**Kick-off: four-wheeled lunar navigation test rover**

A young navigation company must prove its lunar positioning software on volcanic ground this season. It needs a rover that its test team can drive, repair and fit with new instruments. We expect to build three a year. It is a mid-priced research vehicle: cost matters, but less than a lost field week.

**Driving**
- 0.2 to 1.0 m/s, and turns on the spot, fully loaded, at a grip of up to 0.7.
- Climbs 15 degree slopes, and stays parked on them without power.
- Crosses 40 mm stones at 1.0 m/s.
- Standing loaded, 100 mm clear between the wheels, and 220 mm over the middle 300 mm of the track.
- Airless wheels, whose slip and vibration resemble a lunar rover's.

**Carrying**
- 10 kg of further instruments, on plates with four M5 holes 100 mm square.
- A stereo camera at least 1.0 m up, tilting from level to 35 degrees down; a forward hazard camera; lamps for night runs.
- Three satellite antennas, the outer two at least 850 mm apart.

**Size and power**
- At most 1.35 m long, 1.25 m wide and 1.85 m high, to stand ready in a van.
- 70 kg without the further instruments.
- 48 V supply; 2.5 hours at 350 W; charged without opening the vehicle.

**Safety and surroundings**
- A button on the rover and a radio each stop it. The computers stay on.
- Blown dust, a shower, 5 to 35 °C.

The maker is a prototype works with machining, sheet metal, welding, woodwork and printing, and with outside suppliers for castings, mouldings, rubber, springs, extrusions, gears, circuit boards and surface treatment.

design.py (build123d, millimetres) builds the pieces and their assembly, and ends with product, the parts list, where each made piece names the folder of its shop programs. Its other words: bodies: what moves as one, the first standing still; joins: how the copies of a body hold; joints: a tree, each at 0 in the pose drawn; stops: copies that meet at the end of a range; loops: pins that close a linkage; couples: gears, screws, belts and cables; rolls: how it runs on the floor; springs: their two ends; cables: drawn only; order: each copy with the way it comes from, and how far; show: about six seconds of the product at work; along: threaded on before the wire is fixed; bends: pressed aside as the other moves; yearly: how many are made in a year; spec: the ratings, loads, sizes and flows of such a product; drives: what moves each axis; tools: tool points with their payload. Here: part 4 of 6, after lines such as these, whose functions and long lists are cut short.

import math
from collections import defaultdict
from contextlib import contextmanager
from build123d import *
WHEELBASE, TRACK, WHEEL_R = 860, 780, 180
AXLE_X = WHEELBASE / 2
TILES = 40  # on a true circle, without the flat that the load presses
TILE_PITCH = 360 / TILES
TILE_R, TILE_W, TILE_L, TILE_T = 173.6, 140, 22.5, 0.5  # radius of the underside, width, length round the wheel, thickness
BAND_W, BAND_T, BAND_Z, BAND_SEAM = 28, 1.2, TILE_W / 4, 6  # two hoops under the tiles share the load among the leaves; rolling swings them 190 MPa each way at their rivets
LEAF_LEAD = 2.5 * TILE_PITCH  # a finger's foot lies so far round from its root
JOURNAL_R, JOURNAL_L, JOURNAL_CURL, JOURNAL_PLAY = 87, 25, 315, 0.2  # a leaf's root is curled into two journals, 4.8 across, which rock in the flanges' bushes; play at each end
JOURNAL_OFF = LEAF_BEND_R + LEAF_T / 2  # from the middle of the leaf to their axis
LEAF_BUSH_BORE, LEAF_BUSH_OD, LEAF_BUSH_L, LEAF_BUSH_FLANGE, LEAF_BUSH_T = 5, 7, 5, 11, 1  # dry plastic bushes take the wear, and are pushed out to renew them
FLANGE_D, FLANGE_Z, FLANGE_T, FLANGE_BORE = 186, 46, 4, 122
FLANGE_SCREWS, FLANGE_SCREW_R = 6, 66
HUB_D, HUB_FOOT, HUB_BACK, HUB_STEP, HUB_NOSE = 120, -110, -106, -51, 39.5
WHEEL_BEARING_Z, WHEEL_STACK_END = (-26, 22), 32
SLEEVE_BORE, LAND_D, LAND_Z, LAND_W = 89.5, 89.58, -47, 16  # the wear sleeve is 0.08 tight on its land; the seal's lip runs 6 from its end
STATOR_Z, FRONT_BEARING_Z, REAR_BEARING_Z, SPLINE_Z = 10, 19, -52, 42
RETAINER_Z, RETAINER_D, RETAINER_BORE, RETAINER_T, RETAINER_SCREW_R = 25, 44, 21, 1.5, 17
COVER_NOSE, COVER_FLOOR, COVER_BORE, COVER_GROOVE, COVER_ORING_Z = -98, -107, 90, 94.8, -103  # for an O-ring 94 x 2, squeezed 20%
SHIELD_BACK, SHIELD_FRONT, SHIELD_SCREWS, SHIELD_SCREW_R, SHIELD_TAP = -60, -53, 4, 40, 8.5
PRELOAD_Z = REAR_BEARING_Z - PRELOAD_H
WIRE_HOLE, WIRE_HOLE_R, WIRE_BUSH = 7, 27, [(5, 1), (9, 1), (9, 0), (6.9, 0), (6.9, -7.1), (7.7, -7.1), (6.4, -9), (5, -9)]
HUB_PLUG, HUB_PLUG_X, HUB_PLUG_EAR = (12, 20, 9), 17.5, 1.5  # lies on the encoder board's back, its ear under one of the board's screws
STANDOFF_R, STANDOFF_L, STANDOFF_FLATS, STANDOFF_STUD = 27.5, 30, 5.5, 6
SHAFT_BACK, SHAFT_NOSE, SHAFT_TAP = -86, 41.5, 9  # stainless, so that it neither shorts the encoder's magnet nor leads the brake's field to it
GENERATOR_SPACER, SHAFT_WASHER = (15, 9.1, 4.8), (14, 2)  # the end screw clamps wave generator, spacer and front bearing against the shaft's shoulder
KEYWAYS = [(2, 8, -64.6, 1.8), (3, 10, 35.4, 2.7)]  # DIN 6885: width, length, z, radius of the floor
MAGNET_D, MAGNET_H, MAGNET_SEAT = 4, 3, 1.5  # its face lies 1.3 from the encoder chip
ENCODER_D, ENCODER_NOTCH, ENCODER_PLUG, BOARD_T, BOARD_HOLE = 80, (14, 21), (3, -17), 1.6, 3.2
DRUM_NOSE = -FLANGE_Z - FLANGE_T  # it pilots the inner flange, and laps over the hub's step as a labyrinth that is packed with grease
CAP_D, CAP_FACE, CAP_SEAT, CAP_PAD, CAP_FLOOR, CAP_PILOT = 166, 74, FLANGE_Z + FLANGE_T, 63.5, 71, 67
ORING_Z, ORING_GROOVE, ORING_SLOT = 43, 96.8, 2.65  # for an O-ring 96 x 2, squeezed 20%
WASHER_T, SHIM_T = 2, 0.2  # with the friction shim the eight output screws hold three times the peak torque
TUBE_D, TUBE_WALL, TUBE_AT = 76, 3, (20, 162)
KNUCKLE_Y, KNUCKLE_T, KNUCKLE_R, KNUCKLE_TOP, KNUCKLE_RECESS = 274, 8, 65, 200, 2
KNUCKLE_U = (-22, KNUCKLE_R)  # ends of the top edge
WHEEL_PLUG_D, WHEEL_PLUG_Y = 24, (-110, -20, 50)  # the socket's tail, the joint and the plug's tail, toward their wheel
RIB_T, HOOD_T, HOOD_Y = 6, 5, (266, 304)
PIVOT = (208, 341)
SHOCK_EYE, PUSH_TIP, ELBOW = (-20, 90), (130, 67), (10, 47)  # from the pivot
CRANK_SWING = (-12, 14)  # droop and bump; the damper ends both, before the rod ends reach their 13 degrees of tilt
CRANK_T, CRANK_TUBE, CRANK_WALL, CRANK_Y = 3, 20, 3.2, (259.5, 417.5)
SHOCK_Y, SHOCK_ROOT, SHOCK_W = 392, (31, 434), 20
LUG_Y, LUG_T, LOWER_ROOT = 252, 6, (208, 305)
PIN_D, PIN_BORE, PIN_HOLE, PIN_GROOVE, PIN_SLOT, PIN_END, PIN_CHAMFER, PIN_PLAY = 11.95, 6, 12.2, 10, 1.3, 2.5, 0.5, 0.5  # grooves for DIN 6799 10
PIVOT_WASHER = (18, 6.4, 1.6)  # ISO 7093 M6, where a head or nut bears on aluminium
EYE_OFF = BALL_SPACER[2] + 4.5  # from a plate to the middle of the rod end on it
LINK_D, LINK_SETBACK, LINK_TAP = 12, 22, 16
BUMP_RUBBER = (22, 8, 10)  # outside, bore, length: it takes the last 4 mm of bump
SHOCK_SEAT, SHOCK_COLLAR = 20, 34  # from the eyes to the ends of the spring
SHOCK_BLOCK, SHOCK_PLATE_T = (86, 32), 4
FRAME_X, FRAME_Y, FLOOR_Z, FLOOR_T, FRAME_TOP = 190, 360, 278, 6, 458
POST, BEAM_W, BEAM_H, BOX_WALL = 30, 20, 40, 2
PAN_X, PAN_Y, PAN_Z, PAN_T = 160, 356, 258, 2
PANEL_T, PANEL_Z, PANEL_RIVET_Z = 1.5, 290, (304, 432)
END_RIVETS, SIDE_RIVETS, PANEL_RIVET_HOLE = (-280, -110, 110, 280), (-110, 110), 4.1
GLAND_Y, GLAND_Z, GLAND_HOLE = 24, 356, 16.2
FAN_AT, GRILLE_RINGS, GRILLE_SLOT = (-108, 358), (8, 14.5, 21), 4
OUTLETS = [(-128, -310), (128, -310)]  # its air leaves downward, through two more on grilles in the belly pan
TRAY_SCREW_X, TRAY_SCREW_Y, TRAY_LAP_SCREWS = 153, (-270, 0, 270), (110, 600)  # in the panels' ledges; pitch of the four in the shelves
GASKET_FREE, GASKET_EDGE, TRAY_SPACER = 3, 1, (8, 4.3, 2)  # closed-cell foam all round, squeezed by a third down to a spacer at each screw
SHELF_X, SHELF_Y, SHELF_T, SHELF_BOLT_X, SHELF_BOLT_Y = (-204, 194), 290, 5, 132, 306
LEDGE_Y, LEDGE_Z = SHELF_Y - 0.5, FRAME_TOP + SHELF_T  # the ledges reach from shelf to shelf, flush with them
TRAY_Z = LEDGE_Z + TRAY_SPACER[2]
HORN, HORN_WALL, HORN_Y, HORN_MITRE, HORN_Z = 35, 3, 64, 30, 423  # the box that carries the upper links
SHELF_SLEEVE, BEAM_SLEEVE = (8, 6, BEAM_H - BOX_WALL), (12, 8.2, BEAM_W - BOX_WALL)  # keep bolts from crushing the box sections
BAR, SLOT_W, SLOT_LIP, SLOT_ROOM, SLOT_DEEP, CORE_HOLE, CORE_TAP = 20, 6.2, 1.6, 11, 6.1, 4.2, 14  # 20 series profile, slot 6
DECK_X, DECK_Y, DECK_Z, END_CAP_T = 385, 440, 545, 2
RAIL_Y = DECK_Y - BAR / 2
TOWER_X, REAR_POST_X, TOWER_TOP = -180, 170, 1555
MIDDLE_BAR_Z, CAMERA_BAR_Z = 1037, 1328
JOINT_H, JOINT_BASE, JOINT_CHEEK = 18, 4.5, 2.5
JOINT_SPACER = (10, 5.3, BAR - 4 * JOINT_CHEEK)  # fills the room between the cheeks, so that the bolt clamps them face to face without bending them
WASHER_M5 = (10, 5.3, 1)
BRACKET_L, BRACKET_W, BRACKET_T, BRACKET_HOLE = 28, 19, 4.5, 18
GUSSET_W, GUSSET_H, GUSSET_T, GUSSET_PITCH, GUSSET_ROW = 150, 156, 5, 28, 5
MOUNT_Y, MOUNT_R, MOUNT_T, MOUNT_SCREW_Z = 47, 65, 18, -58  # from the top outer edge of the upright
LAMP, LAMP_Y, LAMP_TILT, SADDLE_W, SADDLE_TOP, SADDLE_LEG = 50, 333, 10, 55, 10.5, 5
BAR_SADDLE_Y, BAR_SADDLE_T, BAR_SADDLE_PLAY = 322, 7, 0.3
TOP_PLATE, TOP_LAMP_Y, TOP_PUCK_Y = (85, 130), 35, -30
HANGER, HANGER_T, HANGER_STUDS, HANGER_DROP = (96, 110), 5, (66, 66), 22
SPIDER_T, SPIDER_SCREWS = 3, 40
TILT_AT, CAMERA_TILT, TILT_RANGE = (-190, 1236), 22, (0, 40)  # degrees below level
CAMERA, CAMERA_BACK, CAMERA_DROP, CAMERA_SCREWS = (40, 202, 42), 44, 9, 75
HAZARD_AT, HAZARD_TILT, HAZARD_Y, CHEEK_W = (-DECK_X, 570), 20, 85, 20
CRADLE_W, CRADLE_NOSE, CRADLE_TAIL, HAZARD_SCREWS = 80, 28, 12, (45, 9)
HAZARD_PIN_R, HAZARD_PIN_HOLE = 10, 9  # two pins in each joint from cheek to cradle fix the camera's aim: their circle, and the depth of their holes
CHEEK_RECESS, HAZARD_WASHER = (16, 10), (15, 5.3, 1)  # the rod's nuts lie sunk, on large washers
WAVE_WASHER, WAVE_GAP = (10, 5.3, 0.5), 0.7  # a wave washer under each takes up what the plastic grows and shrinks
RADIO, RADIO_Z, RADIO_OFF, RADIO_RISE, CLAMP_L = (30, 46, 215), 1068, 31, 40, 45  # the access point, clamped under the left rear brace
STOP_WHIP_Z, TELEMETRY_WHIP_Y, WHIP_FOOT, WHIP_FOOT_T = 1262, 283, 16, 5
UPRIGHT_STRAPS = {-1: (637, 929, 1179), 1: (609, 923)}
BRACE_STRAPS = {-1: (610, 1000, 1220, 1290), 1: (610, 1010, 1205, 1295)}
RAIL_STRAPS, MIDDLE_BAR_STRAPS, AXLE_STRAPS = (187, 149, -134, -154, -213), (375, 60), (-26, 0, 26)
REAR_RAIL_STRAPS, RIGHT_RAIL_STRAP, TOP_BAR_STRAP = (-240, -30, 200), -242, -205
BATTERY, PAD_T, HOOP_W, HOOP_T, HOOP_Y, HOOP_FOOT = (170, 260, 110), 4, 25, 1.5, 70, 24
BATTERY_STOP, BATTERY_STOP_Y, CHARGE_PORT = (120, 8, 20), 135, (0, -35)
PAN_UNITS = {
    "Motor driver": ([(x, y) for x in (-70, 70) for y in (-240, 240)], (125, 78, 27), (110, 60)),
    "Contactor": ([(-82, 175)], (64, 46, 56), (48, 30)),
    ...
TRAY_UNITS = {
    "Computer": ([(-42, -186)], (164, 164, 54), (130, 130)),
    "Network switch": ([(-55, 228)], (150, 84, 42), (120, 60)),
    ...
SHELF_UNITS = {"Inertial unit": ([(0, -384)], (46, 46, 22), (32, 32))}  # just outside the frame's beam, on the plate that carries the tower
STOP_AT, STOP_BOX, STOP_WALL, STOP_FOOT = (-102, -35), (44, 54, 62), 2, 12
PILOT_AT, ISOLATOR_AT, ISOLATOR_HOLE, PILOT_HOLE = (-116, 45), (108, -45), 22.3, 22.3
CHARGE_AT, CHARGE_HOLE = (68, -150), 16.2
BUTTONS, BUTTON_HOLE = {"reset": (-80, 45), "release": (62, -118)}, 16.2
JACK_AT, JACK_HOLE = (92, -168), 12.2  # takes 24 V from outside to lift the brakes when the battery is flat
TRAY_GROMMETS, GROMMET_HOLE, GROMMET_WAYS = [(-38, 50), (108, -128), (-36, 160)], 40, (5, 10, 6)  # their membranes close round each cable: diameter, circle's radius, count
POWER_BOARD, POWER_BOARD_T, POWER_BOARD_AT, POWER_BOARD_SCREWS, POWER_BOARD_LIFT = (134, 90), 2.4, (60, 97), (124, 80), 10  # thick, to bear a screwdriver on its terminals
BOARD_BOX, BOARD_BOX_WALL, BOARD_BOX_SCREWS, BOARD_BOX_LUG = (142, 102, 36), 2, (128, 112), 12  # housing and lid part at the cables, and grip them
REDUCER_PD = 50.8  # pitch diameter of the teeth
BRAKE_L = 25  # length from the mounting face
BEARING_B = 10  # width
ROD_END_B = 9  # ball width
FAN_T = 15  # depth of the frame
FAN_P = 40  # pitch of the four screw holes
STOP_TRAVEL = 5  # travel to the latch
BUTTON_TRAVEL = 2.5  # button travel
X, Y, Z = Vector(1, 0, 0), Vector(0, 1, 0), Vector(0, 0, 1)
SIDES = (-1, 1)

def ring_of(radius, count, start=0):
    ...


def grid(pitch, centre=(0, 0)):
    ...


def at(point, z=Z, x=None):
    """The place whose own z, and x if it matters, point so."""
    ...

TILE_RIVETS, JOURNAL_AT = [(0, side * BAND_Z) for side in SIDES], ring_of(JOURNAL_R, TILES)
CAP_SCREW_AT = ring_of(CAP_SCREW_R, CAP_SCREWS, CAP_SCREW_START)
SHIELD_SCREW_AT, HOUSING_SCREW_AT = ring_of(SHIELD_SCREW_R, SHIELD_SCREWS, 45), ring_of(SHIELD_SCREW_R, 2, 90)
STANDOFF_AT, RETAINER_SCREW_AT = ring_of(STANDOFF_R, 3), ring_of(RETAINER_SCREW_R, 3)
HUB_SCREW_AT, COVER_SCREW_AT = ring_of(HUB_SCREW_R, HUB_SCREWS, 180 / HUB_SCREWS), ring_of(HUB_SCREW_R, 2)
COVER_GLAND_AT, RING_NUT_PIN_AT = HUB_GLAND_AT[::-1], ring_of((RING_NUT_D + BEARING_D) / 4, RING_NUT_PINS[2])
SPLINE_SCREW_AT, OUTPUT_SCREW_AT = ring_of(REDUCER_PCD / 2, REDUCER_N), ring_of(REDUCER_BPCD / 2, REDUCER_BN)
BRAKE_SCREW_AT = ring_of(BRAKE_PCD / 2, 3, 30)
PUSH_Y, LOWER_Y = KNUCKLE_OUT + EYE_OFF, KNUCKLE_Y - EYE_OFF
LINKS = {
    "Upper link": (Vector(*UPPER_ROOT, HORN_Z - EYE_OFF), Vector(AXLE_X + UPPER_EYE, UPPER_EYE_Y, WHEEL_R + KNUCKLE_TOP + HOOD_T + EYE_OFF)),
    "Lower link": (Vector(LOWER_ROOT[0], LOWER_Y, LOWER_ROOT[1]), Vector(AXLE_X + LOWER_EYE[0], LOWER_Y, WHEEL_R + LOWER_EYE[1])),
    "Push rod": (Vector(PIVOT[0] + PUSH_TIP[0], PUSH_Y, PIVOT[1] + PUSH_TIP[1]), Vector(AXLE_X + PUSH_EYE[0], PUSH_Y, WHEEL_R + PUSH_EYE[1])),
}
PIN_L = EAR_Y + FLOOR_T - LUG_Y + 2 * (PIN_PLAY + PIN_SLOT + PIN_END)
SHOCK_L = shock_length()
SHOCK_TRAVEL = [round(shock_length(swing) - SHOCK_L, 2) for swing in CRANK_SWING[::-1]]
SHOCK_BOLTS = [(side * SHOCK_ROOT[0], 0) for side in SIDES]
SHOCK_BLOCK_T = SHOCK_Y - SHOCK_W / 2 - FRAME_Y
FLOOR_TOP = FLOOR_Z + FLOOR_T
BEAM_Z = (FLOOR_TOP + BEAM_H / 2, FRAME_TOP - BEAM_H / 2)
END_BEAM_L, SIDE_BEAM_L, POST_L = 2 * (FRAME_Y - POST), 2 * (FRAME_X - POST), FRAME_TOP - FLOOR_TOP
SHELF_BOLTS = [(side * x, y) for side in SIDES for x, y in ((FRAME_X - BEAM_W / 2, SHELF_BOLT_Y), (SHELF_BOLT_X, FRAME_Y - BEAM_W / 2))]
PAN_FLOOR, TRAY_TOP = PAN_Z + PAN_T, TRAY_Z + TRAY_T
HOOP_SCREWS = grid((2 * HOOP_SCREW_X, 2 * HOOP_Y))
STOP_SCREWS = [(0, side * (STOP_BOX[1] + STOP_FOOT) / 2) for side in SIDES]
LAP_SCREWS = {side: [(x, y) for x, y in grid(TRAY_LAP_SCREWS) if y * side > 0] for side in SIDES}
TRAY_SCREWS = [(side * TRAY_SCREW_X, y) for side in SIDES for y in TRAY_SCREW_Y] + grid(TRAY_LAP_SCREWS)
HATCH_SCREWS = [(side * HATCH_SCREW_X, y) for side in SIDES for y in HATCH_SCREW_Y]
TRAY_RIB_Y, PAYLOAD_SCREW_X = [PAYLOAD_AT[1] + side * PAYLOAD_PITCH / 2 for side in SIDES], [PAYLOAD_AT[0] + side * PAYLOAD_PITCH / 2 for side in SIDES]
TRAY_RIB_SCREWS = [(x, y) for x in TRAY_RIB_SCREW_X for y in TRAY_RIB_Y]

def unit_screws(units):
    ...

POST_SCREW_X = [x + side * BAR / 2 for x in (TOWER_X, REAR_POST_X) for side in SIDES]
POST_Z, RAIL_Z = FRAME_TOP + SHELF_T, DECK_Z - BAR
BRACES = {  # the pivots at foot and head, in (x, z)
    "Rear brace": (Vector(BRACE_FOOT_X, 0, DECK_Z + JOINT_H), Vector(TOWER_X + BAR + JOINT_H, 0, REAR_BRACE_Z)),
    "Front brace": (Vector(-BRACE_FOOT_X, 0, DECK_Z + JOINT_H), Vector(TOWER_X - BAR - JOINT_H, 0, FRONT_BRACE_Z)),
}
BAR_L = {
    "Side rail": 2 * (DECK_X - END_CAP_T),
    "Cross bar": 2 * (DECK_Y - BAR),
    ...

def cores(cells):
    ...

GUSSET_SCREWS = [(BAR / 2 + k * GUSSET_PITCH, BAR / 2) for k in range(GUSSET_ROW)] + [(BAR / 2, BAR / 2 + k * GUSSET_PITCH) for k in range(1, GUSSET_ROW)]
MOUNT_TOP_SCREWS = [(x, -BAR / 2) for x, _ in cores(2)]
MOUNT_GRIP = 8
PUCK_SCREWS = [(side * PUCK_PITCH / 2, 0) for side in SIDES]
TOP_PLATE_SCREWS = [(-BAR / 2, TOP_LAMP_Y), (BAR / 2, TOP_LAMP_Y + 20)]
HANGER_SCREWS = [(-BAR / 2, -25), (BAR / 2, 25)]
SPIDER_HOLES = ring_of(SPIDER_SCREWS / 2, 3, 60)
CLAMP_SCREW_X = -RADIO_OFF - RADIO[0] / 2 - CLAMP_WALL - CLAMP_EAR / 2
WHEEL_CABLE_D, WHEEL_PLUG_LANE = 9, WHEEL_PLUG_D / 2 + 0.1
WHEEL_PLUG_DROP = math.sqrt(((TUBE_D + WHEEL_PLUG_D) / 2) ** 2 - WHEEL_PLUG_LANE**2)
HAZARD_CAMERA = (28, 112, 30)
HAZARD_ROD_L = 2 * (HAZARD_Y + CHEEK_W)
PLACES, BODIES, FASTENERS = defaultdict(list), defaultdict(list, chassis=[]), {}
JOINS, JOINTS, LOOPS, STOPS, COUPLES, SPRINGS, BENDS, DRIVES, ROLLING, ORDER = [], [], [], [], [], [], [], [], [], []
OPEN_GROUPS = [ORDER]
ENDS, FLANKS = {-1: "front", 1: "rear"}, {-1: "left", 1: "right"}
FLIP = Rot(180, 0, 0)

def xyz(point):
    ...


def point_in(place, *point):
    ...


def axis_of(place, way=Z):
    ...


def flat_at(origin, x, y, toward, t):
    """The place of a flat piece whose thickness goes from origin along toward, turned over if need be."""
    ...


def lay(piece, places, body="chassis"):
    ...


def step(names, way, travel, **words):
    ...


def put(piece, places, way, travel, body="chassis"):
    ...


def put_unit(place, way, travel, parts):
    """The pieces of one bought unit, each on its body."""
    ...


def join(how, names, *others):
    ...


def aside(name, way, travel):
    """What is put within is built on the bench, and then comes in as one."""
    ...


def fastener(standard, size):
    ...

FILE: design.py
def screws(standard, m, length, places, body="chassis", travel=None):
    size = f"{m}x{length}" if standard == "TAPPING" else f"M{m}x{length}"
    return put(fastener(standard, size), places, axis_of(places[0]), travel or length + 1, body)


def nuts(standard, m, places, body="chassis", way=None, travel=12):
    return put(fastener(standard, f"M{m}"), places, way or axis_of(places[0]), travel, body)


def bolts(standard, m, length, places, grip, body="chassis", nut="ISO10511", nut_path=None):
    """Screws with their nuts; where there is little room, the nut is held in place first, and comes along nut_path."""
    seats = [place * Pos(0, 0, -grip) * FLIP for place in places]
    if nut_path:
        OPEN_GROUPS[-1].append({"put": lay(fastener(nut, f"M{m}"), seats, body), "path": [xyz(move) for move in nut_path]})
    screws(standard, m, length, places, body)
    for seat in () if nut_path else seats:
        nuts(nut, m, [seat], body, travel=length - grip + 1)


def rivets(places):
    """Set from inside the chassis."""
    bodies, mandrels = lay("Panel rivet", places), lay("Rivet mandrel", places)
    JOINS.extend([body, mandrel, "crimp"] for body, mandrel in zip(bodies, mandrels))  # setting the rivet closes it round its broken-off mandrel
    OPEN_GROUPS[-1].append({"put": bodies + mandrels, "path": [xyz(axis_of(places[0]) * 50), xyz(Z * 180)]})


def spots(frame, points, z=0, turn=Location()):
    return [frame * Pos(x, y, z) * turn for x, y in points]


def joint(name, kind, on, moves, point, axis, **words):
    JOINTS.append({"name": name, "type": kind, "on": on, "moves": moves, "at": xyz(point), "axis": xyz(axis), **words})


def wrap(piece, places, *round_what, body="chassis"):
    # a hook-and-loop strap is wound on and closes on itself, without a knot
    OPEN_GROUPS[-1].append({"put": join("tie", lay(piece, places, body), *round_what), "in_place": "wound"})


# Chassis


def weld_frame():
    floor = put("Floor plate", Pos(0, 0, FLOOR_Z), Z, 10)
    with aside("pan", -Z, 10):
        pan = join("weld", put("Belly pan", Pos(0, 0, PAN_Z), -Z, 10), floor)
        join("press", put("Hatch nut", spots(Location(), HATCH_SCREWS, PAN_FLOOR), Z, 5), pan)
    posts = {(end, side): join("weld", put("Corner post", at((end * (FRAME_X - POST / 2), side * (FRAME_Y - POST / 2), FLOOR_TOP + POST_L / 2), Z, -X * end), Z, 10), floor) for end in SIDES for side in SIDES}
    beams = {}
    for level, z in zip(("Lower", "Upper"), BEAM_Z):
        under = floor if level == "Lower" else []
        for way in SIDES:
            beams[level, way] = put(f"{level} end beam", at((way * (FRAME_X - BEAM_W / 2), 0, z), -Y * way, X * way), X * way, 30)
            join("weld", beams[level, way], posts[way, -1], posts[way, 1], under)
            join("weld", put(f"{level} side beam", at((0, way * (FRAME_Y - BEAM_W / 2), z), X * way, Y * way), Z, 45), posts[-1, way], posts[1, way], under)
    for end in SIDES:
        join("weld", put("Link horn", at((end * (FRAME_X + HORN / 2), 0, HORN_Z + HORN / 2), -Y * end, X * end), X * end, 10), beams["Upper", end])
        join("weld", put("Crank lug", [flat_at(Y * side * LUG_Y, X * end, Z, Y * side, LUG_T) for side in SIDES], X * end, 25), beams["Lower", end])
    return pan


def fit_panels(pan):
    for end in SIDES:
        panel = at((end * (FRAME_X - BEAM_W), 0, 0), -X * end, -Y * end)
        with aside(f"{ENDS[end]} panel", Z, 180):
            sheet = put("End panel", panel, Z, 10)
            join("press", put("Clinch nut", [at((end * TRAY_SCREW_X, y, LEDGE_Z - PANEL_T), -Z) for y in TRAY_SCREW_Y], -Z, 5), sheet)
        rivets(spots(panel, [(y, z) for y in END_RIVETS for z in PANEL_RIVET_Z], PANEL_T))
        glands = [(side * GLAND_Y, GLAND_Z) for side in SIDES]
        put("Cable gland", spots(panel, glands, 0, FLIP), X * end, 10)
        put("Gland nut", spots(panel, glands, PANEL_T), -X * end, 10)
    for side in SIDES:
        inside = FRAME_Y - BEAM_W
        sheet = put(f"{FLANKS[side].title()} panel", flat_at(Y * side * inside, X, Z, -Y * side, PANEL_T), Z, 180)
        rivets([at((x, side * (inside - PANEL_T), z), -Y * side) for x in SIDE_RIVETS for z in PANEL_RIVET_Z])
    outside = FAN * Pos(0, 0, FAN_T + PANEL_T)
    put_unit(FAN, -Y, 10, {"Fan frame": "chassis", "Fan rotor": "fan"})
    bolts("ISO7380", 4, 25, spots(outside, grid((FAN_P, FAN_P))), PANEL_T + FAN_T)
    join("glue", put("Fan filter", outside, Y, 25), sheet)  # each on a ring of peelable tape
    join("glue", put("Fan filter", spots(Location(), OUTLETS, PAN_FLOOR), Z, 25), pan)
    joint("fan", "hinge", "chassis", "fan", FAN.position, Y)


FAN = at((FAN_AT[0], FRAME_Y - BEAM_W - PANEL_T - FAN_T, FAN_AT[1]), Y, -X)  # its open face sucks at the panel, and it blows past its struts into the bay
BATTERY_TOP = PAN_Z + PAD_T + BATTERY[2]
STOP_BUTTON = Pos(*STOP_AT, TRAY_TOP + STOP_BOX[2])
POWER_BOARD_Z = TRAY_TOP + POWER_BOARD_LIFT


def fit_units(units, under, top, travel, screw=("ISO7380", 4, 8)):
    for piece, (places, _, _) in units.items():
        put(piece, spots(Location(), places, top), Z, travel)
    screws(*screw, spots(Location(), unit_screws(units), under, FLIP))


def fit_battery():
    under = PAN_Z - PAN_T
    with aside("battery", -Z, 135):
        hatch = put("Battery hatch", Pos(0, 0, under), Z, 10)
        join("weld", put("Battery stop", [Pos(0, side * BATTERY_STOP_Y, PAN_Z) for side in SIDES], Z, 10), hatch)
        join("glue", put("Battery pad", Pos(0, 0, PAN_Z), Z, 25), hatch)
        put("Battery", Pos(0, 0, PAN_Z + PAD_T), Z, 25)
        put("Battery hoop", [Pos(0, side * HOOP_Y, BATTERY_TOP) for side in SIDES], Z, 125)
        bolts("ISO7380", 5, 12, spots(Location(), HOOP_SCREWS, under, FLIP), PAN_T + HOOP_T)
    screws("ISO7380", 5, 12, spots(Location(), HATCH_SCREWS, under, FLIP))


def fit_tray():
    with aside("instrument tray", Z, 60):
        tray = put("Tray", Pos(0, 0, TRAY_Z), Z, 10)
        board_screws, box_screws = grid(POWER_BOARD_SCREWS, POWER_BOARD_AT), grid(BOARD_BOX_SCREWS, POWER_BOARD_AT)
        join("press", put("Clinch standoff", spots(Location(), board_screws, TRAY_Z), -Z, 15), tray)
        join("press", put("Clinch nut", spots(Location(), box_screws, TRAY_Z, FLIP), -Z, 5), tray)
        put("Tray rib", [Pos(0, y, TRAY_Z) for y in TRAY_RIB_Y], -Z, 10)
        screws("ISO7380", 4, 10, spots(Location(), TRAY_RIB_SCREWS, TRAY_TOP))
        put("Tray grommet", spots(Location(), TRAY_GROMMETS, TRAY_TOP), Z, 8)
        put("Power board", Pos(*POWER_BOARD_AT, POWER_BOARD_Z), Z, 10)
        screws("ISO4762", 3, 8, spots(Location(), board_screws, POWER_BOARD_Z + POWER_BOARD_T))
        for piece in ("Board housing", "Board lid"):
            put(piece, Pos(*POWER_BOARD_AT, TRAY_TOP), Z, 40)
        screws("ISO7380", 4, 40, spots(Location(), box_screws, TRAY_TOP + BOARD_BOX[2]))
        put("Isolator", Pos(*ISOLATOR_AT, TRAY_TOP), -Z, 25)
        for piece in ("Isolator nut", "Isolator handle"):
            put(piece, Pos(*ISOLATOR_AT, TRAY_TOP), Z, 25)
        put("Pilot lamp", Pos(*PILOT_AT, TRAY_TOP), Z, 40)
        put("Pilot lamp nut", Pos(*PILOT_AT, TRAY_Z) * FLIP, -Z, 40)
        for name, point in BUTTONS.items():
            put_unit(Pos(*point, TRAY_TOP), Z, 40, {"Button body": "chassis", "Button cap": f"{name} button"})
            put("Button nut", Pos(*point, TRAY_TOP), -Z, 40)
            joint(f"{name} button", "slide", "chassis", f"{name} button", (*point, TRAY_TOP), -Z, range=[0, BUTTON_TRAVEL])
        put_unit(Pos(*JACK_AT, TRAY_TOP), Z, 25, {"Jack body": "chassis", "Jack contacts": "chassis"})
        put("Jack nut", Pos(*JACK_AT, TRAY_TOP), -Z, 25)
        put_unit(Pos(*CHARGE_AT, TRAY_Z), -Z, 15, {"Charge shell": "chassis", "Charge insert": "chassis", "Charge pins": "chassis"})
        put("Charge nut", Pos(*CHARGE_AT, TRAY_Z), Z, 15)
        with aside("stop button", Z, 10):
            put("Stop housing", Pos(*STOP_AT, TRAY_TOP), Z, 10)
            put_unit(STOP_BUTTON, Z, 20, {"Stop body": "chassis", "Stop head": "stop head"})
            put("Stop nut", STOP_BUTTON, -Z, 85)
            put("Stop contacts", STOP_BUTTON, -Z, 85)
        screws("TAPPING", 3.9, 13, spots(Pos(*STOP_AT), STOP_SCREWS, TRAY_Z, FLIP))
        fit_units(TRAY_UNITS, TRAY_Z, TRAY_TOP, 10)
        join("glue", put("Tray gasket", Pos(0, 0, TRAY_Z - GASKET_FREE), -Z, 50), tray)  # self-adhesive; its holes keep the spacers
        put("Tray spacer", spots(Location(), TRAY_SCREWS, LEDGE_Z), -Z, 5)
    screws("ISO7380", 4, 12, spots(Location(), TRAY_SCREWS, TRAY_TOP))
    joint("stop button", "slide", "chassis", "stop head", STOP_BUTTON.position, -Z, range=[0, STOP_TRAVEL])


# Suspension


def corner(point, end, side):
    """A point of the rear right corner, mirrored to another."""
    return Vector(end * point.X, side * point.Y, point.Z)


def weld_axle(end):
    body, out = f"{ENDS[end]} axle", X * end
    centre = Vector(end * AXLE_X, 0, WHEEL_R)
    tube = put("Axle tube", at(centre + out * TUBE_AT[0] + Z * TUBE_AT[1], Y), Z, 10, body)
    for side in SIDES:
        knuckle = at(centre + Y * side * KNUCKLE_Y, Y * side, -X * side)
        plate = join("weld", put("Mirrored knuckle plate" if side == end else "Knuckle plate", knuckle, Y * side, 10, body), tube)
        cheek = join("weld", put("Knuckle cheek", flat_at(centre + out * KNUCKLE_U[0], Y * side, Z, out, RIB_T), Y * side, 10, body), plate)
        rib = join("weld", put("Knuckle rib", flat_at(centre + out * KNUCKLE_R, Y * side, Z, out, RIB_T), out, 10, body), plate)
        join("weld", put("Knuckle hood", flat_at(centre + Z * KNUCKLE_TOP, out, Y * side, Z, HOOD_T), Z, 10, body), plate, cheek, rib)
    return tube


def fit_crank(end, side):
    name, out = f"{ENDS[end]} {FLANKS[side]} crank", Y * side
    pivot = Vector(end * PIVOT[0], 0, PIVOT[1])
    with aside(name, X * end, 40):
        tube = put("Crank tube", at(pivot + out * CRANK_Y[0], out), out, 10, name)
        for arm, middle, gap in (("Lift arm", PUSH_Y, 2 * EYE_OFF), ("Spring arm", SHOCK_Y, SHOCK_W)):
            for y in (middle - gap / 2 - CRANK_T, middle + gap / 2):
                join("weld", put(arm, flat_at(pivot + out * y, X * end, Z, out, CRANK_T), out, CRANK_Y[1] - y + 1, name), tube)
        for y, way in zip(CRANK_Y, (-out, out)):
            join("press", put("Crank bush", at(pivot + out * y, way), way, 15, name), tube)  # sold oversize for an H7 bore; drawn as pressed in
    pin = at(pivot + out * (LUG_Y - PIN_PLAY - PIN_SLOT - PIN_END), out, -X * end)
    put("Crank pin", pin, out, PIN_L)
    put("Pin clip", [pin * Pos(0, 0, z + 0.05) for z in (PIN_END, PIN_L - PIN_END - PIN_SLOT)], X * end, 15)


def fit_dampers(side):
    out = Y * side
    block = at((0, side * FRAME_Y, SHOCK_ROOT[1]), out, X)
    put("Beam sleeve", spots(block, SHOCK_BOLTS, -BEAM_SLEEVE[2]), out, BEAM_W)
    put("Damper block", block, out, 10)
    for end in SIDES:
        where = f"{ENDS[end]} {FLANKS[side]}"
        crank, body, rod = f"{where} crank", f"{where} damper", f"{where} damper rod"
        root, eye = Vector(end * SHOCK_ROOT[0], side * SHOCK_Y, SHOCK_ROOT[1]), Vector(end * (PIVOT[0] + SHOCK_EYE[0]), side * SHOCK_Y, PIVOT[1] + SHOCK_EYE[1])
        along = (eye - root).normalized()
        damper = at(root, along, out.cross(along))
        with aside(body, Z, 40):
            pair, rubber = lay("Damper body", damper, body) + lay("Damper rod", damper, rod), lay("Bump rubber", damper * Pos(0, 0, SHOCK_L - SHOCK_COLLAR - BUMP_RUBBER[2]), rod)
            step(pair + rubber, Z, 10)
            spring = put("Coil spring" if end < 0 else "Rear coil spring", damper * Pos(0, 0, SHOCK_SEAT), along, SHOCK_L, body)
            put("Damper collar", damper * Pos(0, 0, SHOCK_L - SHOCK_COLLAR), out, 30, rod)
            put("Damper sleeve", at(root - out * SHOCK_W / 2, out), out, SHOCK_W)
            put("Damper sleeve", at(eye - out * SHOCK_W / 2, out), out, SHOCK_W, crank)
        bolts("ISO4762", 8, 40, [at(eye + out * (SHOCK_W / 2 + CRANK_T), out)], SHOCK_W + 2 * CRANK_T, crank, nut_path=[Z * 30])
        joint(body, "hinge", "chassis", body, root, Y, range=[-4, 4])  # no stop of its own: the crank swings it
        joint(rod, "slide", body, rod, root, along, range=SHOCK_TRAVEL)
        joint(crank, "hinge", "chassis", crank, (end * PIVOT[0], side * PUSH_Y, PIVOT[1]), -Y * end, range=list(CRANK_SWING))
        LOOPS.append({"between": [rod, crank], "at": xyz(eye), "axis": xyz(Y)})
        STOPS.extend({"joint": rod, "at": travel, "between": pair} for travel in SHOCK_TRAVEL)
        BENDS.append(rubber + pair[:1])
        SPRINGS.append({"copy": spring[0], "from": [body, xyz(root + along * SHOCK_SEAT)], "to": [rod, xyz(eye - along * SHOCK_COLLAR)]})
    put("Damper plate", block * Pos(0, 0, SHOCK_BLOCK_T + SHOCK_W), out, 10)
    stack = SHOCK_BLOCK_T + SHOCK_W + SHOCK_PLATE_T
    bolts("ISO7380", 8, 80, spots(block, SHOCK_BOLTS, stack), stack + BEAM_W + PANEL_T)

def fit_link(piece, end, side, bodies, axis, way):
    """A rod with a rod end at each of its ends, and the spacers beside their balls; gives the balls' centres."""
    name = f"{ENDS[end]} {FLANKS[side]} {piece.lower()}"
    balls = [corner(point, end, side) for point in LINKS[piece]]
    along = (balls[1] - balls[0]).normalized()
    with aside(name, way, 30):
        put(piece, at(balls[0] + along * LINK_SETBACK, along), along, 10, name)
        for ball, outward, body in zip(balls, (-along, along), bodies):
            across = axis.cross(outward)
            nuts("ISO4035", 6, [at(ball - outward * LINK_SETBACK, outward, across)], name)
            step(lay("Rod end body", at(ball, outward, across), name) + lay("Rod end ball", at(ball, across.cross(axis), across), body), outward, LINK_TAP + 4)
    for ball, body in zip(balls, bodies):
        put("Ball spacer", [at(ball + axis * s * ROD_END_B / 2, axis * s) for s in SIDES], way, 25, body)
    # a rod end turns freely about its bolt and tilts 13 degrees across it; the damper stops the link well inside these ranges
    joint(name, "ball", bodies[0], name, balls[0], along, range={"tilt": [-25, 25], "lean": [-25, 25], "turn": [-8, 8]})
    if (piece, side) == ("Lower link", -1):
        joint(bodies[1], "ball", name, bodies[1], balls[1], Y, range={"tilt": [-12, 12], "lean": [-12, 12], "turn": [-25, 25]})
    else:
        LOOPS.append({"type": "ball", "between": [name, bodies[1]], "at": xyz(balls[1]), "axis": xyz(axis)})
    return balls


def pivot_bolt(ball, way, plate, body, length=35):
    """Through a washer and an aluminium plate or box, which lies toward way, and then through the ball and its spacers."""
    seat = at(ball + way * (EYE_OFF + plate), way)
    put("Pivot washer", seat, way, 5, body)
    bolts("ISO4762", 6, length, [seat * Pos(0, 0, PIVOT_WASHER[2])], PIVOT_WASHER[2] + plate + 2 * EYE_OFF, body)


def hang_axle(end):
    axle, stack = f"{ENDS[end]} axle", 2 * EYE_OFF
    for side in SIDES:
        root, eye = fit_link("Lower link", end, side, ("chassis", axle), Y, -Z)
        pivot_bolt(root, -Y * side, LUG_T, "chassis")
        if side == -1:
            with aside(axle, X * end, 30):
                tube = weld_axle(end)
        pivot_bolt(eye, Y * side, KNUCKLE_T, axle)
    for side in SIDES:
        out, crank = Y * side, f"{ENDS[end]} {FLANKS[side]} crank"
        root, eye = fit_link("Upper link", end, side, ("chassis", axle), Z, out)
        put("Horn sleeve", Pos(root + Z * (EYE_OFF + HORN_WALL)), out, 45)  # through the horn's open end
        pivot_bolt(root, Z, HORN, "chassis", 65)
        seat = at(eye - Z * (EYE_OFF + HOOD_T), -Z, Y)
        put("Pivot washer", seat, -X * end, 25, axle)
        nuts("ISO10511", 6, [seat * Pos(0, 0, PIVOT_WASHER[2])], axle, -X * end)
        screws("ISO4762", 6, 35, [at(eye + Z * EYE_OFF)], axle)
        tip, eye = fit_link("Push rod", end, side, (crank, axle), Y, Z)
        bolts("ISO4762", 6, 30, [at(tip - out * (EYE_OFF + CRANK_T), -out)], 2 * CRANK_T + stack, crank)
        pivot_bolt(eye, -out, KNUCKLE_T, axle)
    return tube


# Wheels

RATIO, GEAR_EFFICIENCY, MOTOR_TORQUE, MOTOR_RPM = 50, 0.75, 0.7, 4000
GEAR_RATED, MOTOR_PEAK = 25, 1.4
WHEEL_PHASE = 4  # a grouser stands on the ground


def hub_frame(end, side):
    """z points outward and x up."""
    return at((end * AXLE_X, side * TRACK / 2, WHEEL_R), Y * side, Z)


ENCODER_Z = SHIELD_BACK - STANDOFF_L - BOARD_T


def build_output(hub, turned, wheel, axle):
    """Hub, drum and cap: the two splines are meshed while the flexspline is still round."""
    out, boss = axis_of(hub), CAP_PAD - SHIM_T - 0.084 * REDUCER_PD
    fixed = put("Fixed hub", hub, out, 10, axle)
    join("press", put("Wear sleeve", hub * Pos(0, 0, LAND_Z), out, 90, axle), fixed)
    put("Circular spline", hub * Pos(0, 0, SPLINE_Z) * FLIP, out, 15, axle)
    screws("ISO4762", 3, 12, spots(hub, SPLINE_SCREW_AT, SPLINE_Z), axle)
    with aside(f"{wheel} drum", out, 100):  # warmed to 100 degrees, it takes both bearings without force
        drum = put("Drum", turned, out, 10, wheel)
        for z in WHEEL_BEARING_Z:
            rings = put_unit(hub * Pos(0, 0, z), out, 55 - z, {"Wheel bearing outer": wheel, "Wheel bearing balls": wheel, "Wheel bearing inner": axle})
            join("press", rings[:1], drum)
            for piece, body in (("Bearing spacer", wheel), ("Inner spacer", axle)) if z < 0 else ():
                put(piece, hub * Pos(0, 0, z + BEARING_B), out, 75, body)
        join("press", put("Lip seal", turned * Pos(0, 0, -FLANGE_Z), -out, 20, wheel), drum)  # its rubber jacket is oversize; drawn as pressed in
    put("Ring nut", hub * Pos(0, 0, WHEEL_STACK_END), out, 20, axle)
    with aside(f"{wheel} cap", out, 25):
        put("Hub cap", turned, out, 10, wheel)
        put("Friction shim", turned * Pos(0, 0, CAP_PAD - SHIM_T), -out, 35, wheel)
        put("Hub seal", turned * Pos(0, 0, ORING_Z + ORING_SLOT / 2), -out, 15, wheel)
        cup = put("Flexspline", turned * Pos(0, 0, SPLINE_Z) * FLIP, -out, 35, wheel)
        put("Output washer", turned * Pos(0, 0, boss - WASHER_T), -out, 30, wheel)
        screws("ISO4762", 3, 12, spots(turned, OUTPUT_SCREW_AT, boss - WASHER_T, FLIP), wheel)
    screws("ISO4762", 4, 12, spots(turned, CAP_SCREW_AT, FLANGE_Z, FLIP), wheel)
    press_bushes(drum, spots(turned, JOURNAL_AT, FLANGE_Z, FLIP), wheel)
    return cup


def build_motor(hub, where, axle):
    """The cartridge goes in from behind, on its pilot; its shaft, still without the brake, is turned by hand as the wave generator enters the flexspline."""
    out, rotor, motor = axis_of(hub), f"{where} rotor", hub * Pos(0, 0, STATOR_Z) * FLIP
    brake_key, reducer_key = (hub * at((0, -floor, z), -Y, Z) for _, _, z, floor in KEYWAYS)
    with aside(f"{where} motor", -out, 160):
        housing = put("Motor housing", hub, out, 10, axle)
        stator = put_unit(motor, -out, 80, {"Motor stack": axle, "Motor windings": axle, "Motor leads": axle})
        join("glue", stator[:1], housing)
        put_unit(hub * Pos(0, 0, FRONT_BEARING_Z), out, 10, {"Rotor bearing outer": axle, "Rotor bearing inner": rotor})
        put("Bearing retainer", hub * Pos(0, 0, RETAINER_Z), out, 10, axle)
        screws("ISO4762", 3, 8, spots(hub, RETAINER_SCREW_AT, RETAINER_Z + RETAINER_T), axle)
        with aside(rotor, -out, 105):
            shaft = put("Rotor shaft", hub, out, 10, rotor)
            magnets = join("glue", put("Motor rotor", motor, out, 50, rotor), shaft)
            join("glue", put("Encoder magnet", hub * Pos(0, 0, SHAFT_BACK + MAGNET_SEAT - MAGNET_H), -out, 5, rotor), shaft)
            put("Brake key", brake_key, axis_of(brake_key), 5, rotor)
        with aside(f"{where} end shield", -out, 45):
            shield = put("End shield", hub, out, 10, axle)
            put("Preload washer", hub * Pos(0, 0, PRELOAD_Z), out, 10, axle)
            join("snap", put("Lead bush", hub * Pos(-WIRE_HOLE_R, 0, SHIELD_FRONT), out, 15, axle), shield)
            put_unit(hub * Pos(0, 0, REAR_BEARING_Z), out, 10, {"Rotor bearing outer": axle, "Rotor bearing inner": rotor})
        screws("ISO4762", 3, 8, spots(hub, HOUSING_SCREW_AT, SHIELD_BACK, FLIP), axle)
        put("Generator spacer", hub * Pos(0, 0, RETAINER_Z), out, 20, rotor)
        put("Reducer key", reducer_key, axis_of(reducer_key), 5, rotor)
        generator = put("Wave generator", hub * Pos(0, 0, SPLINE_Z) * FLIP, out, 20, rotor)
        put("Shaft washer", hub * Pos(0, 0, SPLINE_Z), out, 5, rotor)
        screws("ISO4762", 3, 10, [hub * Pos(0, 0, SPLINE_Z + SHAFT_WASHER[1])], rotor)
    screws("ISO4762", 4, 16, spots(hub, SHIELD_SCREW_AT, SHIELD_BACK, FLIP), axle)
    return stator[:1] + magnets, generator


def close_drive(hub, where, axle):
    """Brake, encoder and cover. The cover lies back along its lead while that is plugged, and its gland is tightened last."""
    out, gland = axis_of(hub), hub * Pos(*COVER_GLAND_AT)
    put("Encoder standoff", spots(hub, STANDOFF_AT, SHIELD_BACK, FLIP), -out, 50, axle)
    put_unit(hub * Pos(0, 0, SHIELD_BACK) * FLIP, -out, 50, {"Brake body": axle, "Brake plate": axle, "Brake leads": axle, "Brake rotor": f"{where} rotor"})
    screws("ISO4762", 3, 30, spots(hub, BRAKE_SCREW_AT, SHIELD_BACK - BRAKE_L, FLIP), axle)
    put("Encoder board", hub * Pos(0, 0, ENCODER_Z), -out, 20, axle)
    ear, *others = spots(hub, STANDOFF_AT, ENCODER_Z, FLIP)
    screws("ISO4762", 3, 6, others, axle)
    put("Hub plug", ear, -out, 20, axle)
    screws("ISO4762", 3, 8, [ear * Pos(0, 0, HUB_PLUG_EAR)], axle)
    with aside(f"{where} cover", -out, 15):
        put("Hub cover", hub, out, 10, axle)
        put("Cover seal", hub * Pos(0, 0, COVER_ORING_Z + ORING_SLOT / 2), out, 10, axle)
        put("Cable gland", gland * Pos(0, 0, HUB_FOOT) * FLIP, -out, 10, axle)
        put("Gland nut", gland * Pos(0, 0, COVER_FLOOR), out, 12, axle)
    screws("ISO10642", 3, 10, spots(hub, COVER_SCREW_AT, HUB_FOOT, FLIP), axle)


def press_bushes(flange, places, wheel):
    """From the leaves' side, so that their flanges take the side load."""
    join("press", put("Leaf bush", places, axis_of(places[0]), LEAF_BUSH_L, wheel), flange)  # sold oversize; drawn as pressed in


def build_tyre(tyre, turned, wheel, side):
    # the drum lies on its cap, and a slotted ring on the bench holds the leaves until the hoops do; the inner flange goes over their tips last
    out = axis_of(tyre)
    leaves = put("Spring leaf", [tyre * Rot(0, 0, k * TILE_PITCH) * Rot(90, 0, 0) for k in range(TILES)], -out, 120, wheel)
    for s in SIDES:
        put("Tread band", tyre * Pos(0, 0, s * BAND_Z), out * s, 55, wheel)
        put("Band splice", tyre * Pos(0, 0, s * BAND_Z), axis_of(tyre, X), 5, wheel)
    tiles = []
    for k in range(TILES):
        spliced = k in (0, TILES - 1)
        tile = tyre * Rot(0, 0, (k + 0.5) * TILE_PITCH) * at((TILE_R + BAND_T * spliced, 0, 0), X, Y * side)
        tiles += put("Splice tile" if spliced else "Tread tile", tile, axis_of(tile), 5, wheel)
        pair = put("Splice rivet" if spliced else "Tread rivet", spots(tile, TILE_RIVETS, TILE_T), axis_of(tile), 6, wheel)
        for s, rivet in zip(SIDES, pair):  # through tile and hoop, and upset over the foot of a leaf
            join("stake", [rivet], tiles[-1:], [leaves[round(k + 0.5 - s * side * LEAF_LEAD / TILE_PITCH) % TILES]])
    with aside(f"{wheel} flange", -out, 90):
        press_bushes(put("Inner flange", turned * Pos(0, 0, DRUM_NOSE), -out, 10, wheel), spots(turned, JOURNAL_AT, -FLANGE_Z), wheel)
    screws("ISO7380", 4, 10, spots(turned, ring_of(FLANGE_SCREW_R, FLANGE_SCREWS), DRUM_NOSE, FLIP), wheel)
    return tiles


def fit_wheel(end, side):
    where, axle, hub = f"{ENDS[end]} {FLANKS[side]}", f"{ENDS[end]} axle", hub_frame(end, side)
    wheel, rotor, tyre = f"{where} wheel", f"{where} rotor", hub * Rot(0, 0, -side * WHEEL_PHASE)
    turned = tyre * Rot(0, 0, -math.degrees(math.asin(JOURNAL_OFF / JOURNAL_R)))  # the journals lie to one side of their leaves
    with aside(wheel, Y * side, 30):
        cup = build_output(hub, turned, wheel, axle)
        motor, generator = build_motor(hub, where, axle)
        close_drive(hub, where, axle)
        tiles = build_tyre(tyre, turned, wheel, side)
    screws("ISO10642", 5, 20, spots(hub, HUB_SCREW_AT, KNUCKLE_Y - TRACK / 2, FLIP), axle)
    joint(wheel, "hinge", axle, wheel, hub.position, -Y)
    joint(rotor, "hinge", axle, rotor, hub.position, -Y)
    COUPLES.append({"follows": rotor, "drive": wheel, "ratio": -RATIO, "between": generator + cup, "unit": True})
    DRIVES.append({"joint": wheel, "by": motor, "rated": min(GEAR_RATED, MOTOR_TORQUE * RATIO * GEAR_EFFICIENCY), "peak": round(MOTOR_PEAK * RATIO * GEAR_EFFICIENCY, 1), "speed": MOTOR_RPM * 6 / RATIO, "brake": True})
    ROLLING.append([wheel, *tiles])


def wheel_plug_at(end, side, y):
    """On the axis of that wheel's plug, under the axle tube."""
    return Vector(end * (AXLE_X + TUBE_AT[0] + side * WHEEL_PLUG_LANE), side * y, WHEEL_R + TUBE_AT[1] - WHEEL_PLUG_DROP)


def plug_wheels(end, tube):
    axle, halves = f"{ENDS[end]} axle", []
    for side in SIDES:
        for piece, way in (("Wheel socket", -Y * side), ("Wheel plug", Y * side)):
            halves += put(piece, at(wheel_plug_at(end, side, WHEEL_PLUG_Y[1]), way), way, 15, axle)
    straps = [at((end * (AXLE_X + TUBE_AT[0]), y, WHEEL_R + TUBE_AT[1]), -Y, X) for y in AXLE_STRAPS]
    for place, held in zip(straps, (halves[1:3], halves[1::2], halves[::3])):
        wrap("Axle strap", place, tube, held, body=axle)


# Deck and tower


class Bar:
    """A length of slotted profile, with the hammer nuts that are slid in before it is fitted."""

    def __init__(self, piece, start, along, wide):
        self.along = along
        self.name = put(piece, at(start, along, wide), along, 10)
        self.nuts = step([], along, BAR_L[piece])

    def screw(self, point, normal, grip, travel=None):
        """An M5 screw through so much, into the slot whose mouth is at point: it fills the nut, and stays off the slot's floor."""
        self.nuts += lay("Hammer nut", at(point - normal * SLOT_LIP, normal, self.along))
        screws("ISO4762", 5, 2 * math.ceil((grip + 5) / 2), [at(point + normal * grip, normal)], travel=travel)


def fit_bar(name, piece, start, along, wide, way):
    with aside(name, way, 25):
        return Bar(piece, Vector(start), along, wide)


def fit_bracket(point, first, first_normal, second, second_normal):
    """In the corner at point between two bars' faces."""
    put("Corner bracket", at(point, first_normal, second_normal), first_normal + second_normal, 10)
    first.screw(point + second_normal * BRACKET_HOLE, first_normal, BRACKET_T, BRACKET_L)
    second.screw(point + first_normal * BRACKET_HOLE, second_normal, BRACKET_T, BRACKET_L)


def pivot_half(pivot, toward, mate=False):
    """The place of the half whose base faces toward; mating halves lie with their y opposed."""
    return at(pivot + toward * JOINT_H, -toward, Y.cross(toward) * (1 if mate else -1))


def fit_pivot_foot(bar, pivot, normal, under=0):
    put("Pivot half", pivot_half(pivot, -normal), normal, 10)
    bar.screw(pivot - normal * (JOINT_H + under), normal, JOINT_BASE + under)


def fit_pivot_head(pivot, toward, length):
    half = pivot_half(pivot, toward, mate=True)
    put("Pivot half", half, -toward, 10)
    screws("ISO4762", 5, length, [half * Pos(0, 0, JOINT_BASE)])


def clamp_pivot(pivot, out, bases, lever=None):
    """bases point to the two halves' bases. Where a lever takes the nut's place, lever is the way that it points."""
    put("Pivot spacer", at(pivot - out * JOINT_SPACER[2] / 2, out), -(bases[0] + bases[1]).normalized(), BAR)
    if not lever:
        return bolts("ISO4762", 5, 30, [at(pivot + out * BAR / 2, out)], BAR)
    head, seat = (at(pivot + way * BAR / 2, way, lever) for way in (-out, out))
    put("Lever washer", head, -out, 5)
    screws("ISO4762", 5, 30, [head * Pos(0, 0, WASHER_M5[2])])
    put("Lever washer", seat, out, 12)
    put_unit(seat * Pos(0, 0, WASHER_M5[2]), out, 12, {"Lever insert": "chassis", "Clamping lever": "chassis"})


def build_deck():
    rails, end_rails = {}, {}
    put("Shelf sleeve", [Pos(x, side * y, FRAME_TOP - SHELF_SLEEVE[2]) for side in SIDES for x, y in SHELF_BOLTS], Z, BEAM_H)
    with aside("deck", Z, 10):
        for side in SIDES:
            y = side * RAIL_Y
            rails[side] = fit_bar(f"{FLANKS[side]} rail", "Side rail", (END_CAP_T - DECK_X, y, RAIL_Z), X, Z, Y * side)
            for way in SIDES:
                join("press", put("End cap", at((way * (DECK_X - END_CAP_T), y, RAIL_Z), X * way, Z), X * way, 10), rails[side].name)  # its round peg is ribbed; drawn smooth
            for x in (TOWER_X, REAR_POST_X):
                post = fit_bar(f"{FLANKS[side]} post at {x}", "Deck post", (x, y, POST_Z), Z, X, -Z)
                for way in SIDES:
                    fit_bracket(Vector(x + way * BAR, y, RAIL_Z - BAR), rails[side], -Z, post, X * way)
            if side == -1:
                for end in SIDES:
                    end_rails[end] = fit_bar(f"{ENDS[end]} rail", "Cross bar", (end * (DECK_X - BAR / 2), BAR - DECK_Y, RAIL_Z), Y, Z, Y)
            for end in SIDES:
                for z, _ in cores(2):
                    fit_bracket(Vector(end * (DECK_X - BAR), side * (DECK_Y - BAR), RAIL_Z + z), rails[side], -Y * side, end_rails[end], -X * end)
            with aside(f"{FLANKS[side]} shelf", -Z, 10):
                shelf = put("Shelf", flat_at(Z * FRAME_TOP, X, Y * side, Z, SHELF_T), -Z, 10)
                join("press", put("Clinch nut", spots(Location(), LAP_SCREWS[side], FRAME_TOP, FLIP), -Z, 5), shelf)
            screws("ISO4762", 5, 16, [at((x, y, FRAME_TOP), -Z) for x in POST_SCREW_X])
        fit_units(SHELF_UNITS, FRAME_TOP, POST_Z, 10, ("ISO4762", 4, 12))
    for x, y in SHELF_BOLTS:  # the nuts come in under the beams from outside, below the springs
        for side in SIDES:
            bolts("ISO7380", 5, 55, [Pos(x, side * y, POST_Z)], SHELF_T + BEAM_H, nut_path=[X * math.copysign(30, x)] if y == SHELF_BOLT_Y else [-Z * 20, Y * side * 30])
    wrap("Wide strap", [at((DECK_X - BAR / 2, y, RAIL_Z), Y, Z) for y in REAR_RAIL_STRAPS], end_rails[1].name)
    return rails, end_rails[-1]


def build_tower(rails):
    uprights, bars = {}, {}
    for side in SIDES:
        foot = Vector(TOWER_X, side * RAIL_Y, DECK_Z)
        uprights[side] = fit_bar(f"{FLANKS[side]} upright", "Upright", foot, Z, X, Z)
        for way in SIDES:
            fit_bracket(foot + X * way * BAR, rails[side], Z, uprights[side], X * way)
        wrap("Wide strap", [Pos(TOWER_X, side * RAIL_Y, z) for z in UPRIGHT_STRAPS[side]], uprights[side].name)
    for name, z in (("middle bar", MIDDLE_BAR_Z), ("camera bar", CAMERA_BAR_Z), ("top bar", TOWER_TOP - BAR / 2)):
        bars[name] = fit_bar(name, "Cross bar", (TOWER_X, BAR - DECK_Y, z), Y, X, X)
        for side in SIDES if name != "top bar" else ():
            for x, _ in cores(2):
                fit_bracket(Vector(TOWER_X + x, side * (DECK_Y - BAR), z + BAR / 2), bars[name], Z, uprights[side], -Y * side)
    for side in SIDES:
        for way in SIDES:
            top = Vector(TOWER_X + way * BAR, side * DECK_Y, TOWER_TOP)
            put("Gusset", flat_at(top, -Y * side, -Z, X * way, GUSSET_T), X * way, 10)
            for inward, down in GUSSET_SCREWS:
                (uprights[side] if inward < BAR else bars["top bar"]).screw(top - Y * side * inward - Z * down, X * way, GUSSET_T)
    wrap("Wide strap", [at((TOWER_X, y, MIDDLE_BAR_Z), Y, X) for y in MIDDLE_BAR_STRAPS], bars["middle bar"].name)
    wrap("Wide strap", at((TOWER_X, TOP_BAR_STRAP, TOWER_TOP - BAR / 2), Y, X), bars["top bar"].name)
    wrap("Wide strap", at((RIGHT_RAIL_STRAP, RAIL_Y, RAIL_Z), X, Z), rails[1].name)
    return uprights, bars


def on_rear_brace(z, side):
    """The place on its axis at that height: z runs up the brace, x points up and to the rear."""
    foot, head = BRACES["Rear brace"]
    along = (head - foot).normalized()
    return at(foot + along * (z - foot.Z) / along.Z + Y * side * RAIL_Y, along, Y.cross(along))


def fit_braces(rails, uprights):
    braces = {}
    for side in SIDES:
        for (piece, ends), way in zip(BRACES.items(), (1, -1)):
            foot, head = (point + Y * side * RAIL_Y for point in ends)
            along = (head - foot).normalized()
            fit_pivot_foot(rails[side], foot, Z)
            fit_pivot_foot(uprights[side], head, X * way)
            with aside(f"{FLANKS[side]} {piece.lower()}", Y.cross(along) * way, 30):
                braces[piece, side] = Bar(piece, foot + along * JOINT_H, along, Y.cross(along))
                fit_pivot_head(foot, along, 16)
                fit_pivot_head(head, -along, 16)
            clamp_pivot(foot, Y * side, (-Z, along))
            clamp_pivot(head, Y * side, (-X * way, -along))
        wrap("Narrow strap", [on_rear_brace(z, side) for z in BRACE_STRAPS[side]], braces["Rear brace", side].name)
    return braces


LAMP_PIVOTS = [Vector(BAR / 2 - DECK_X, side * LAMP_Y, DECK_Z + SADDLE_TOP + JOINT_H) for side in SIDES] + [Vector(TOWER_X + TOP_PLATE_SCREWS[0][0], TOP_LAMP_Y, TOWER_TOP + SADDLE_TOP + JOINT_H)]
LAMPS = [Pos(pivot) * Rot(0, -LAMP_TILT, 0) * Pos(0, 0, JOINT_H) for pivot in LAMP_PIVOTS]
MOUNTS = {side: at((TOWER_X, side * DECK_Y, TOWER_TOP), Z, X * side) for side in SIDES}
PUCKS = [mount * Pos(0, MOUNT_Y, MOUNT_T) for mount in MOUNTS.values()] + [Pos(TOWER_X, TOP_PUCK_Y, TOWER_TOP + SADDLE_TOP)]
RADIO_CLAMP = on_rear_brace(RADIO_Z, -1)
ACCESS_POINT = RADIO_CLAMP * Pos(-RADIO_OFF, 0, RADIO_RISE)
STOP_WHIP = on_rear_brace(STOP_WHIP_Z, 1) * at((BAR / 2, 0, 0), X, Z)
TELEMETRY_WHIP = at((TOWER_X + BAR / 2, TELEMETRY_WHIP_Y, CAMERA_BAR_Z + BAR / 2), Z, Y)
TILT = Pos(TILT_AT[0], 0, TILT_AT[1])
STEREO_CAMERA = TILT * Rot(0, -CAMERA_TILT, 0) * Pos(-CAMERA_BACK, 0, -CAMERA_DROP)
HAZARD = Pos(HAZARD_AT[0], 0, HAZARD_AT[1]) * Rot(0, -HAZARD_TILT, 0)


def fit_saddle(piece, bar, edge, way, slots):
    put(piece, at(edge, -Y, X), way, 45)
    for k in range(slots):
        bar.screw(edge - Z * (k + 0.5) * BAR, -X, SADDLE_LEG)


def fit_lamps(front_rail, bars):
    for side in SIDES:
        fit_saddle("Lamp saddle", front_rail, Vector(-DECK_X, side * LAMP_Y, DECK_Z), Z, 2)
        edge = Vector(TOWER_X - BAR, side * BAR_SADDLE_Y, CAMERA_BAR_Z + BAR / 2)
        fit_saddle("Bar saddle", bars["camera bar"], edge, -X, 1)
        bars["camera bar"].screw(edge + X * BAR / 2 - Z * BAR, -Z, BAR_SADDLE_T)
    put("Top plate", Pos(TOWER_X, 0, TOWER_TOP), Z, 10)
    bars["top bar"].screw(Vector(TOWER_X, 0, TOWER_TOP) + Vector(TOP_PLATE_SCREWS[1]), Z, SADDLE_TOP)
    for k, (bar, pivot, lamp) in enumerate(zip((front_rail, front_rail, bars["top bar"]), LAMP_PIVOTS, LAMPS), 1):
        fit_pivot_foot(bar, pivot, Z, SADDLE_TOP)
        with aside(f"lamp {k}", Z, 25):
            step(lay("Lamp", lamp) + lay("Lamp emitter", lamp * at((2 - LAMP / 2, 0, LAMP / 2), -X)), Z, 10)
            fit_pivot_head(pivot, axis_of(lamp), 12)
        clamp_pivot(pivot, Y * math.copysign(1, pivot.Y), (-Z, axis_of(lamp)), lever=axis_of(lamp))


def fit_antennas(uprights, bars, braces):
    for side, mount in MOUNTS.items():
        put("Antenna mount", mount, Z, 75)
        screws("ISO4762", 5, 20, spots(mount, MOUNT_TOP_SCREWS, MOUNT_GRIP))
        for x, _ in cores(2):
            uprights[side].screw(point_in(mount, x, 0, MOUNT_SCREW_Z), Y * side, SADDLE_LEG)
    put("Satellite antenna", PUCKS, Z, 10)
    screws("TAPPING", 3.5, 13, [place for puck in PUCKS for place in spots(puck, PUCK_SCREWS, 3)])
    for piece, place, bar in (("Stop whip", STOP_WHIP, braces["Rear brace", 1]), ("Telemetry whip", TELEMETRY_WHIP, bars["camera bar"])):
        put(piece, place, axis_of(place), 10)
        bar.screw(point_in(place, -WHIP_FOOT, 0, 0), axis_of(place), WHIP_FOOT_T)
    with aside("access point", axis_of(RADIO_CLAMP, -X), 30):
        radio = put("Access point", ACCESS_POINT, Z, 10)
        join("clamp", put("Radio clamp", RADIO_CLAMP, axis_of(RADIO_CLAMP, -Z), 100), radio)
        bolts("ISO4762", 4, 20, [RADIO_CLAMP * at((CLAMP_SCREW_X, 6, 0), Y, Z)], 12)
    braces["Rear brace", -1].screw(point_in(RADIO_CLAMP, 0, BAR / 2, 0), Y, SADDLE_LEG)


def fit_cameras(front_rail, bar):
    hanger = Pos(TOWER_X, 0, CAMERA_BAR_Z - BAR / 2 - HANGER_T)
    studs, spider = grid(HANGER_STUDS), -HANGER_DROP - SPIDER_T
    put("Camera hanger", hanger, -Z, 10)
    for x, y in HANGER_SCREWS:
        bar.screw(point_in(hanger, x, y, HANGER_T), -Z, HANGER_T)
    bolts("ISO7380", 4, 40, spots(hanger, studs, HANGER_T), HANGER_T, nut="ISO4032")
    nuts("ISO4032", 4, spots(hanger, studs, -HANGER_DROP), way=-Z, travel=18)
    with aside("camera head", -Z, 20):
        head = step(lay("Tilt head", TILT) + lay("Tilt platform", TILT * Rot(0, -CAMERA_TILT, 0), "camera"), -Z, 10)
        put("Levelling spider", hanger * Pos(0, 0, spider), Z, 10)
        screws("ISO4762", 4, 10, spots(hanger, SPIDER_HOLES, -HANGER_DROP))
        step(lay("Stereo camera", STEREO_CAMERA, "camera") + lay("Stereo window", STEREO_CAMERA * Pos(2 - CAMERA[0], 0, 0), "camera"), axis_of(STEREO_CAMERA, -X), 10)
        screws("ISO4762", 4, 14, [STEREO_CAMERA * at((8, side * CAMERA_SCREWS / 2, 0), X) for side in SIDES], "camera")
    for place in spots(hanger, studs, spider, FLIP):
        put("Knurled nut", place, -Z, 12)
    joint("camera tilt", "hinge", "chassis", "camera", TILT.position, -Y, range=[angle - CAMERA_TILT for angle in TILT_RANGE], holds_by=head)

    axis, camera = Vector(HAZARD_AT[0], 0, HAZARD_AT[1]), HAZARD * Pos(-CRADLE_NOSE, 0, 0)
    with aside("hazard camera", -X, 45):
        cradle = put("Hazard cradle", HAZARD * Rot(90, 0, 0), Z, 10)
        step(lay("Hazard camera", camera) + lay("Hazard window", camera * Pos(3 - HAZARD_CAMERA[0], 0, 0)), axis_of(camera, -X), 10)
        screws("ISO4762", 3, 45, [HAZARD * at((CRADLE_TAIL, side * HAZARD_SCREWS[0] / 2, HAZARD_SCREWS[1]), X) for side in SIDES])
        for side, cheek in zip(SIDES, ("Hazard cheek", "Mirrored hazard cheek")):
            out, inner = Y * side, cradle
            face = at(axis + out * CRADLE_W / 2, out, X)
            for piece, place, y in (("Hazard spacer", face, CRADLE_W / 2), (cheek, at(axis + out * (HAZARD_Y + CHEEK_W / 2), out, -X * side), HAZARD_Y)):
                pins = join("press", put("Hazard pin", spots(face, ring_of(HAZARD_PIN_R, 2, 90), y - CRADLE_W / 2), out, 10), inner)
                inner = put(piece, place, out, 10)
                join("press", pins, inner)
        put("Hazard rod", at(axis + Y * HAZARD_ROD_L / 2, Y), Y, HAZARD_ROD_L)
        for side in SIDES:
            seat = at(axis + Y * side * (HAZARD_Y + CHEEK_W - CHEEK_RECESS[1]), Y * side)
            put("Hazard washer", seat, Y * side, 12)
            put("Wave washer", seat * Pos(0, 0, HAZARD_WASHER[2]), Y * side, 12)
            nuts("ISO10511", 5, [seat * Pos(0, 0, HAZARD_WASHER[2] + WAVE_GAP)])
    for side in SIDES:
        for z, _ in cores(2):
            front_rail.screw(Vector(-DECK_X, side * (HAZARD_Y + CHEEK_W / 2), RAIL_Z + z), -X, SADDLE_LEG)
    wrap("Wide strap", [at((BAR / 2 - DECK_X, y, RAIL_Z), Y, Z) for y in RAIL_STRAPS], front_rail.name)

def lay_out():
    fit_panels(weld_frame())
    for side in SIDES:
        for end in SIDES:
            fit_crank(end, side)
        fit_dampers(side)
    tubes = {end: hang_axle(end) for end in SIDES}
    fit_units(PAN_UNITS, PAN_Z, PAN_FLOOR, 200)
    rails, front_rail = build_deck()
    fit_tray()
    uprights, bars = build_tower(rails)
    braces = fit_braces(rails, uprights)
    fit_cameras(front_rail, bars["camera bar"])
    fit_lamps(front_rail, bars)
    fit_antennas(uprights, bars, braces)
    for end in SIDES:
        for side in SIDES:
            fit_wheel(end, side)
        plug_wheels(end, tubes[end])
    fit_battery()


def without_empty(steps):
    return [{**s, "steps": without_empty(s["steps"])} if "steps" in s else s for s in steps if s.get("put") != []]


def copies(piece, shape):
    return [place * shape for place in PLACES[piece]]


lay_out()


# Cables

CABLES = []
RED, BLACK, GREY, YELLOW, WHITE = (f"{colour} rubber" for colour in ("red", "black", "grey", "yellow", "white"))
IN_SLOT = BAR / 2 - 3.3  # from a cell's middle to a cable in its slot
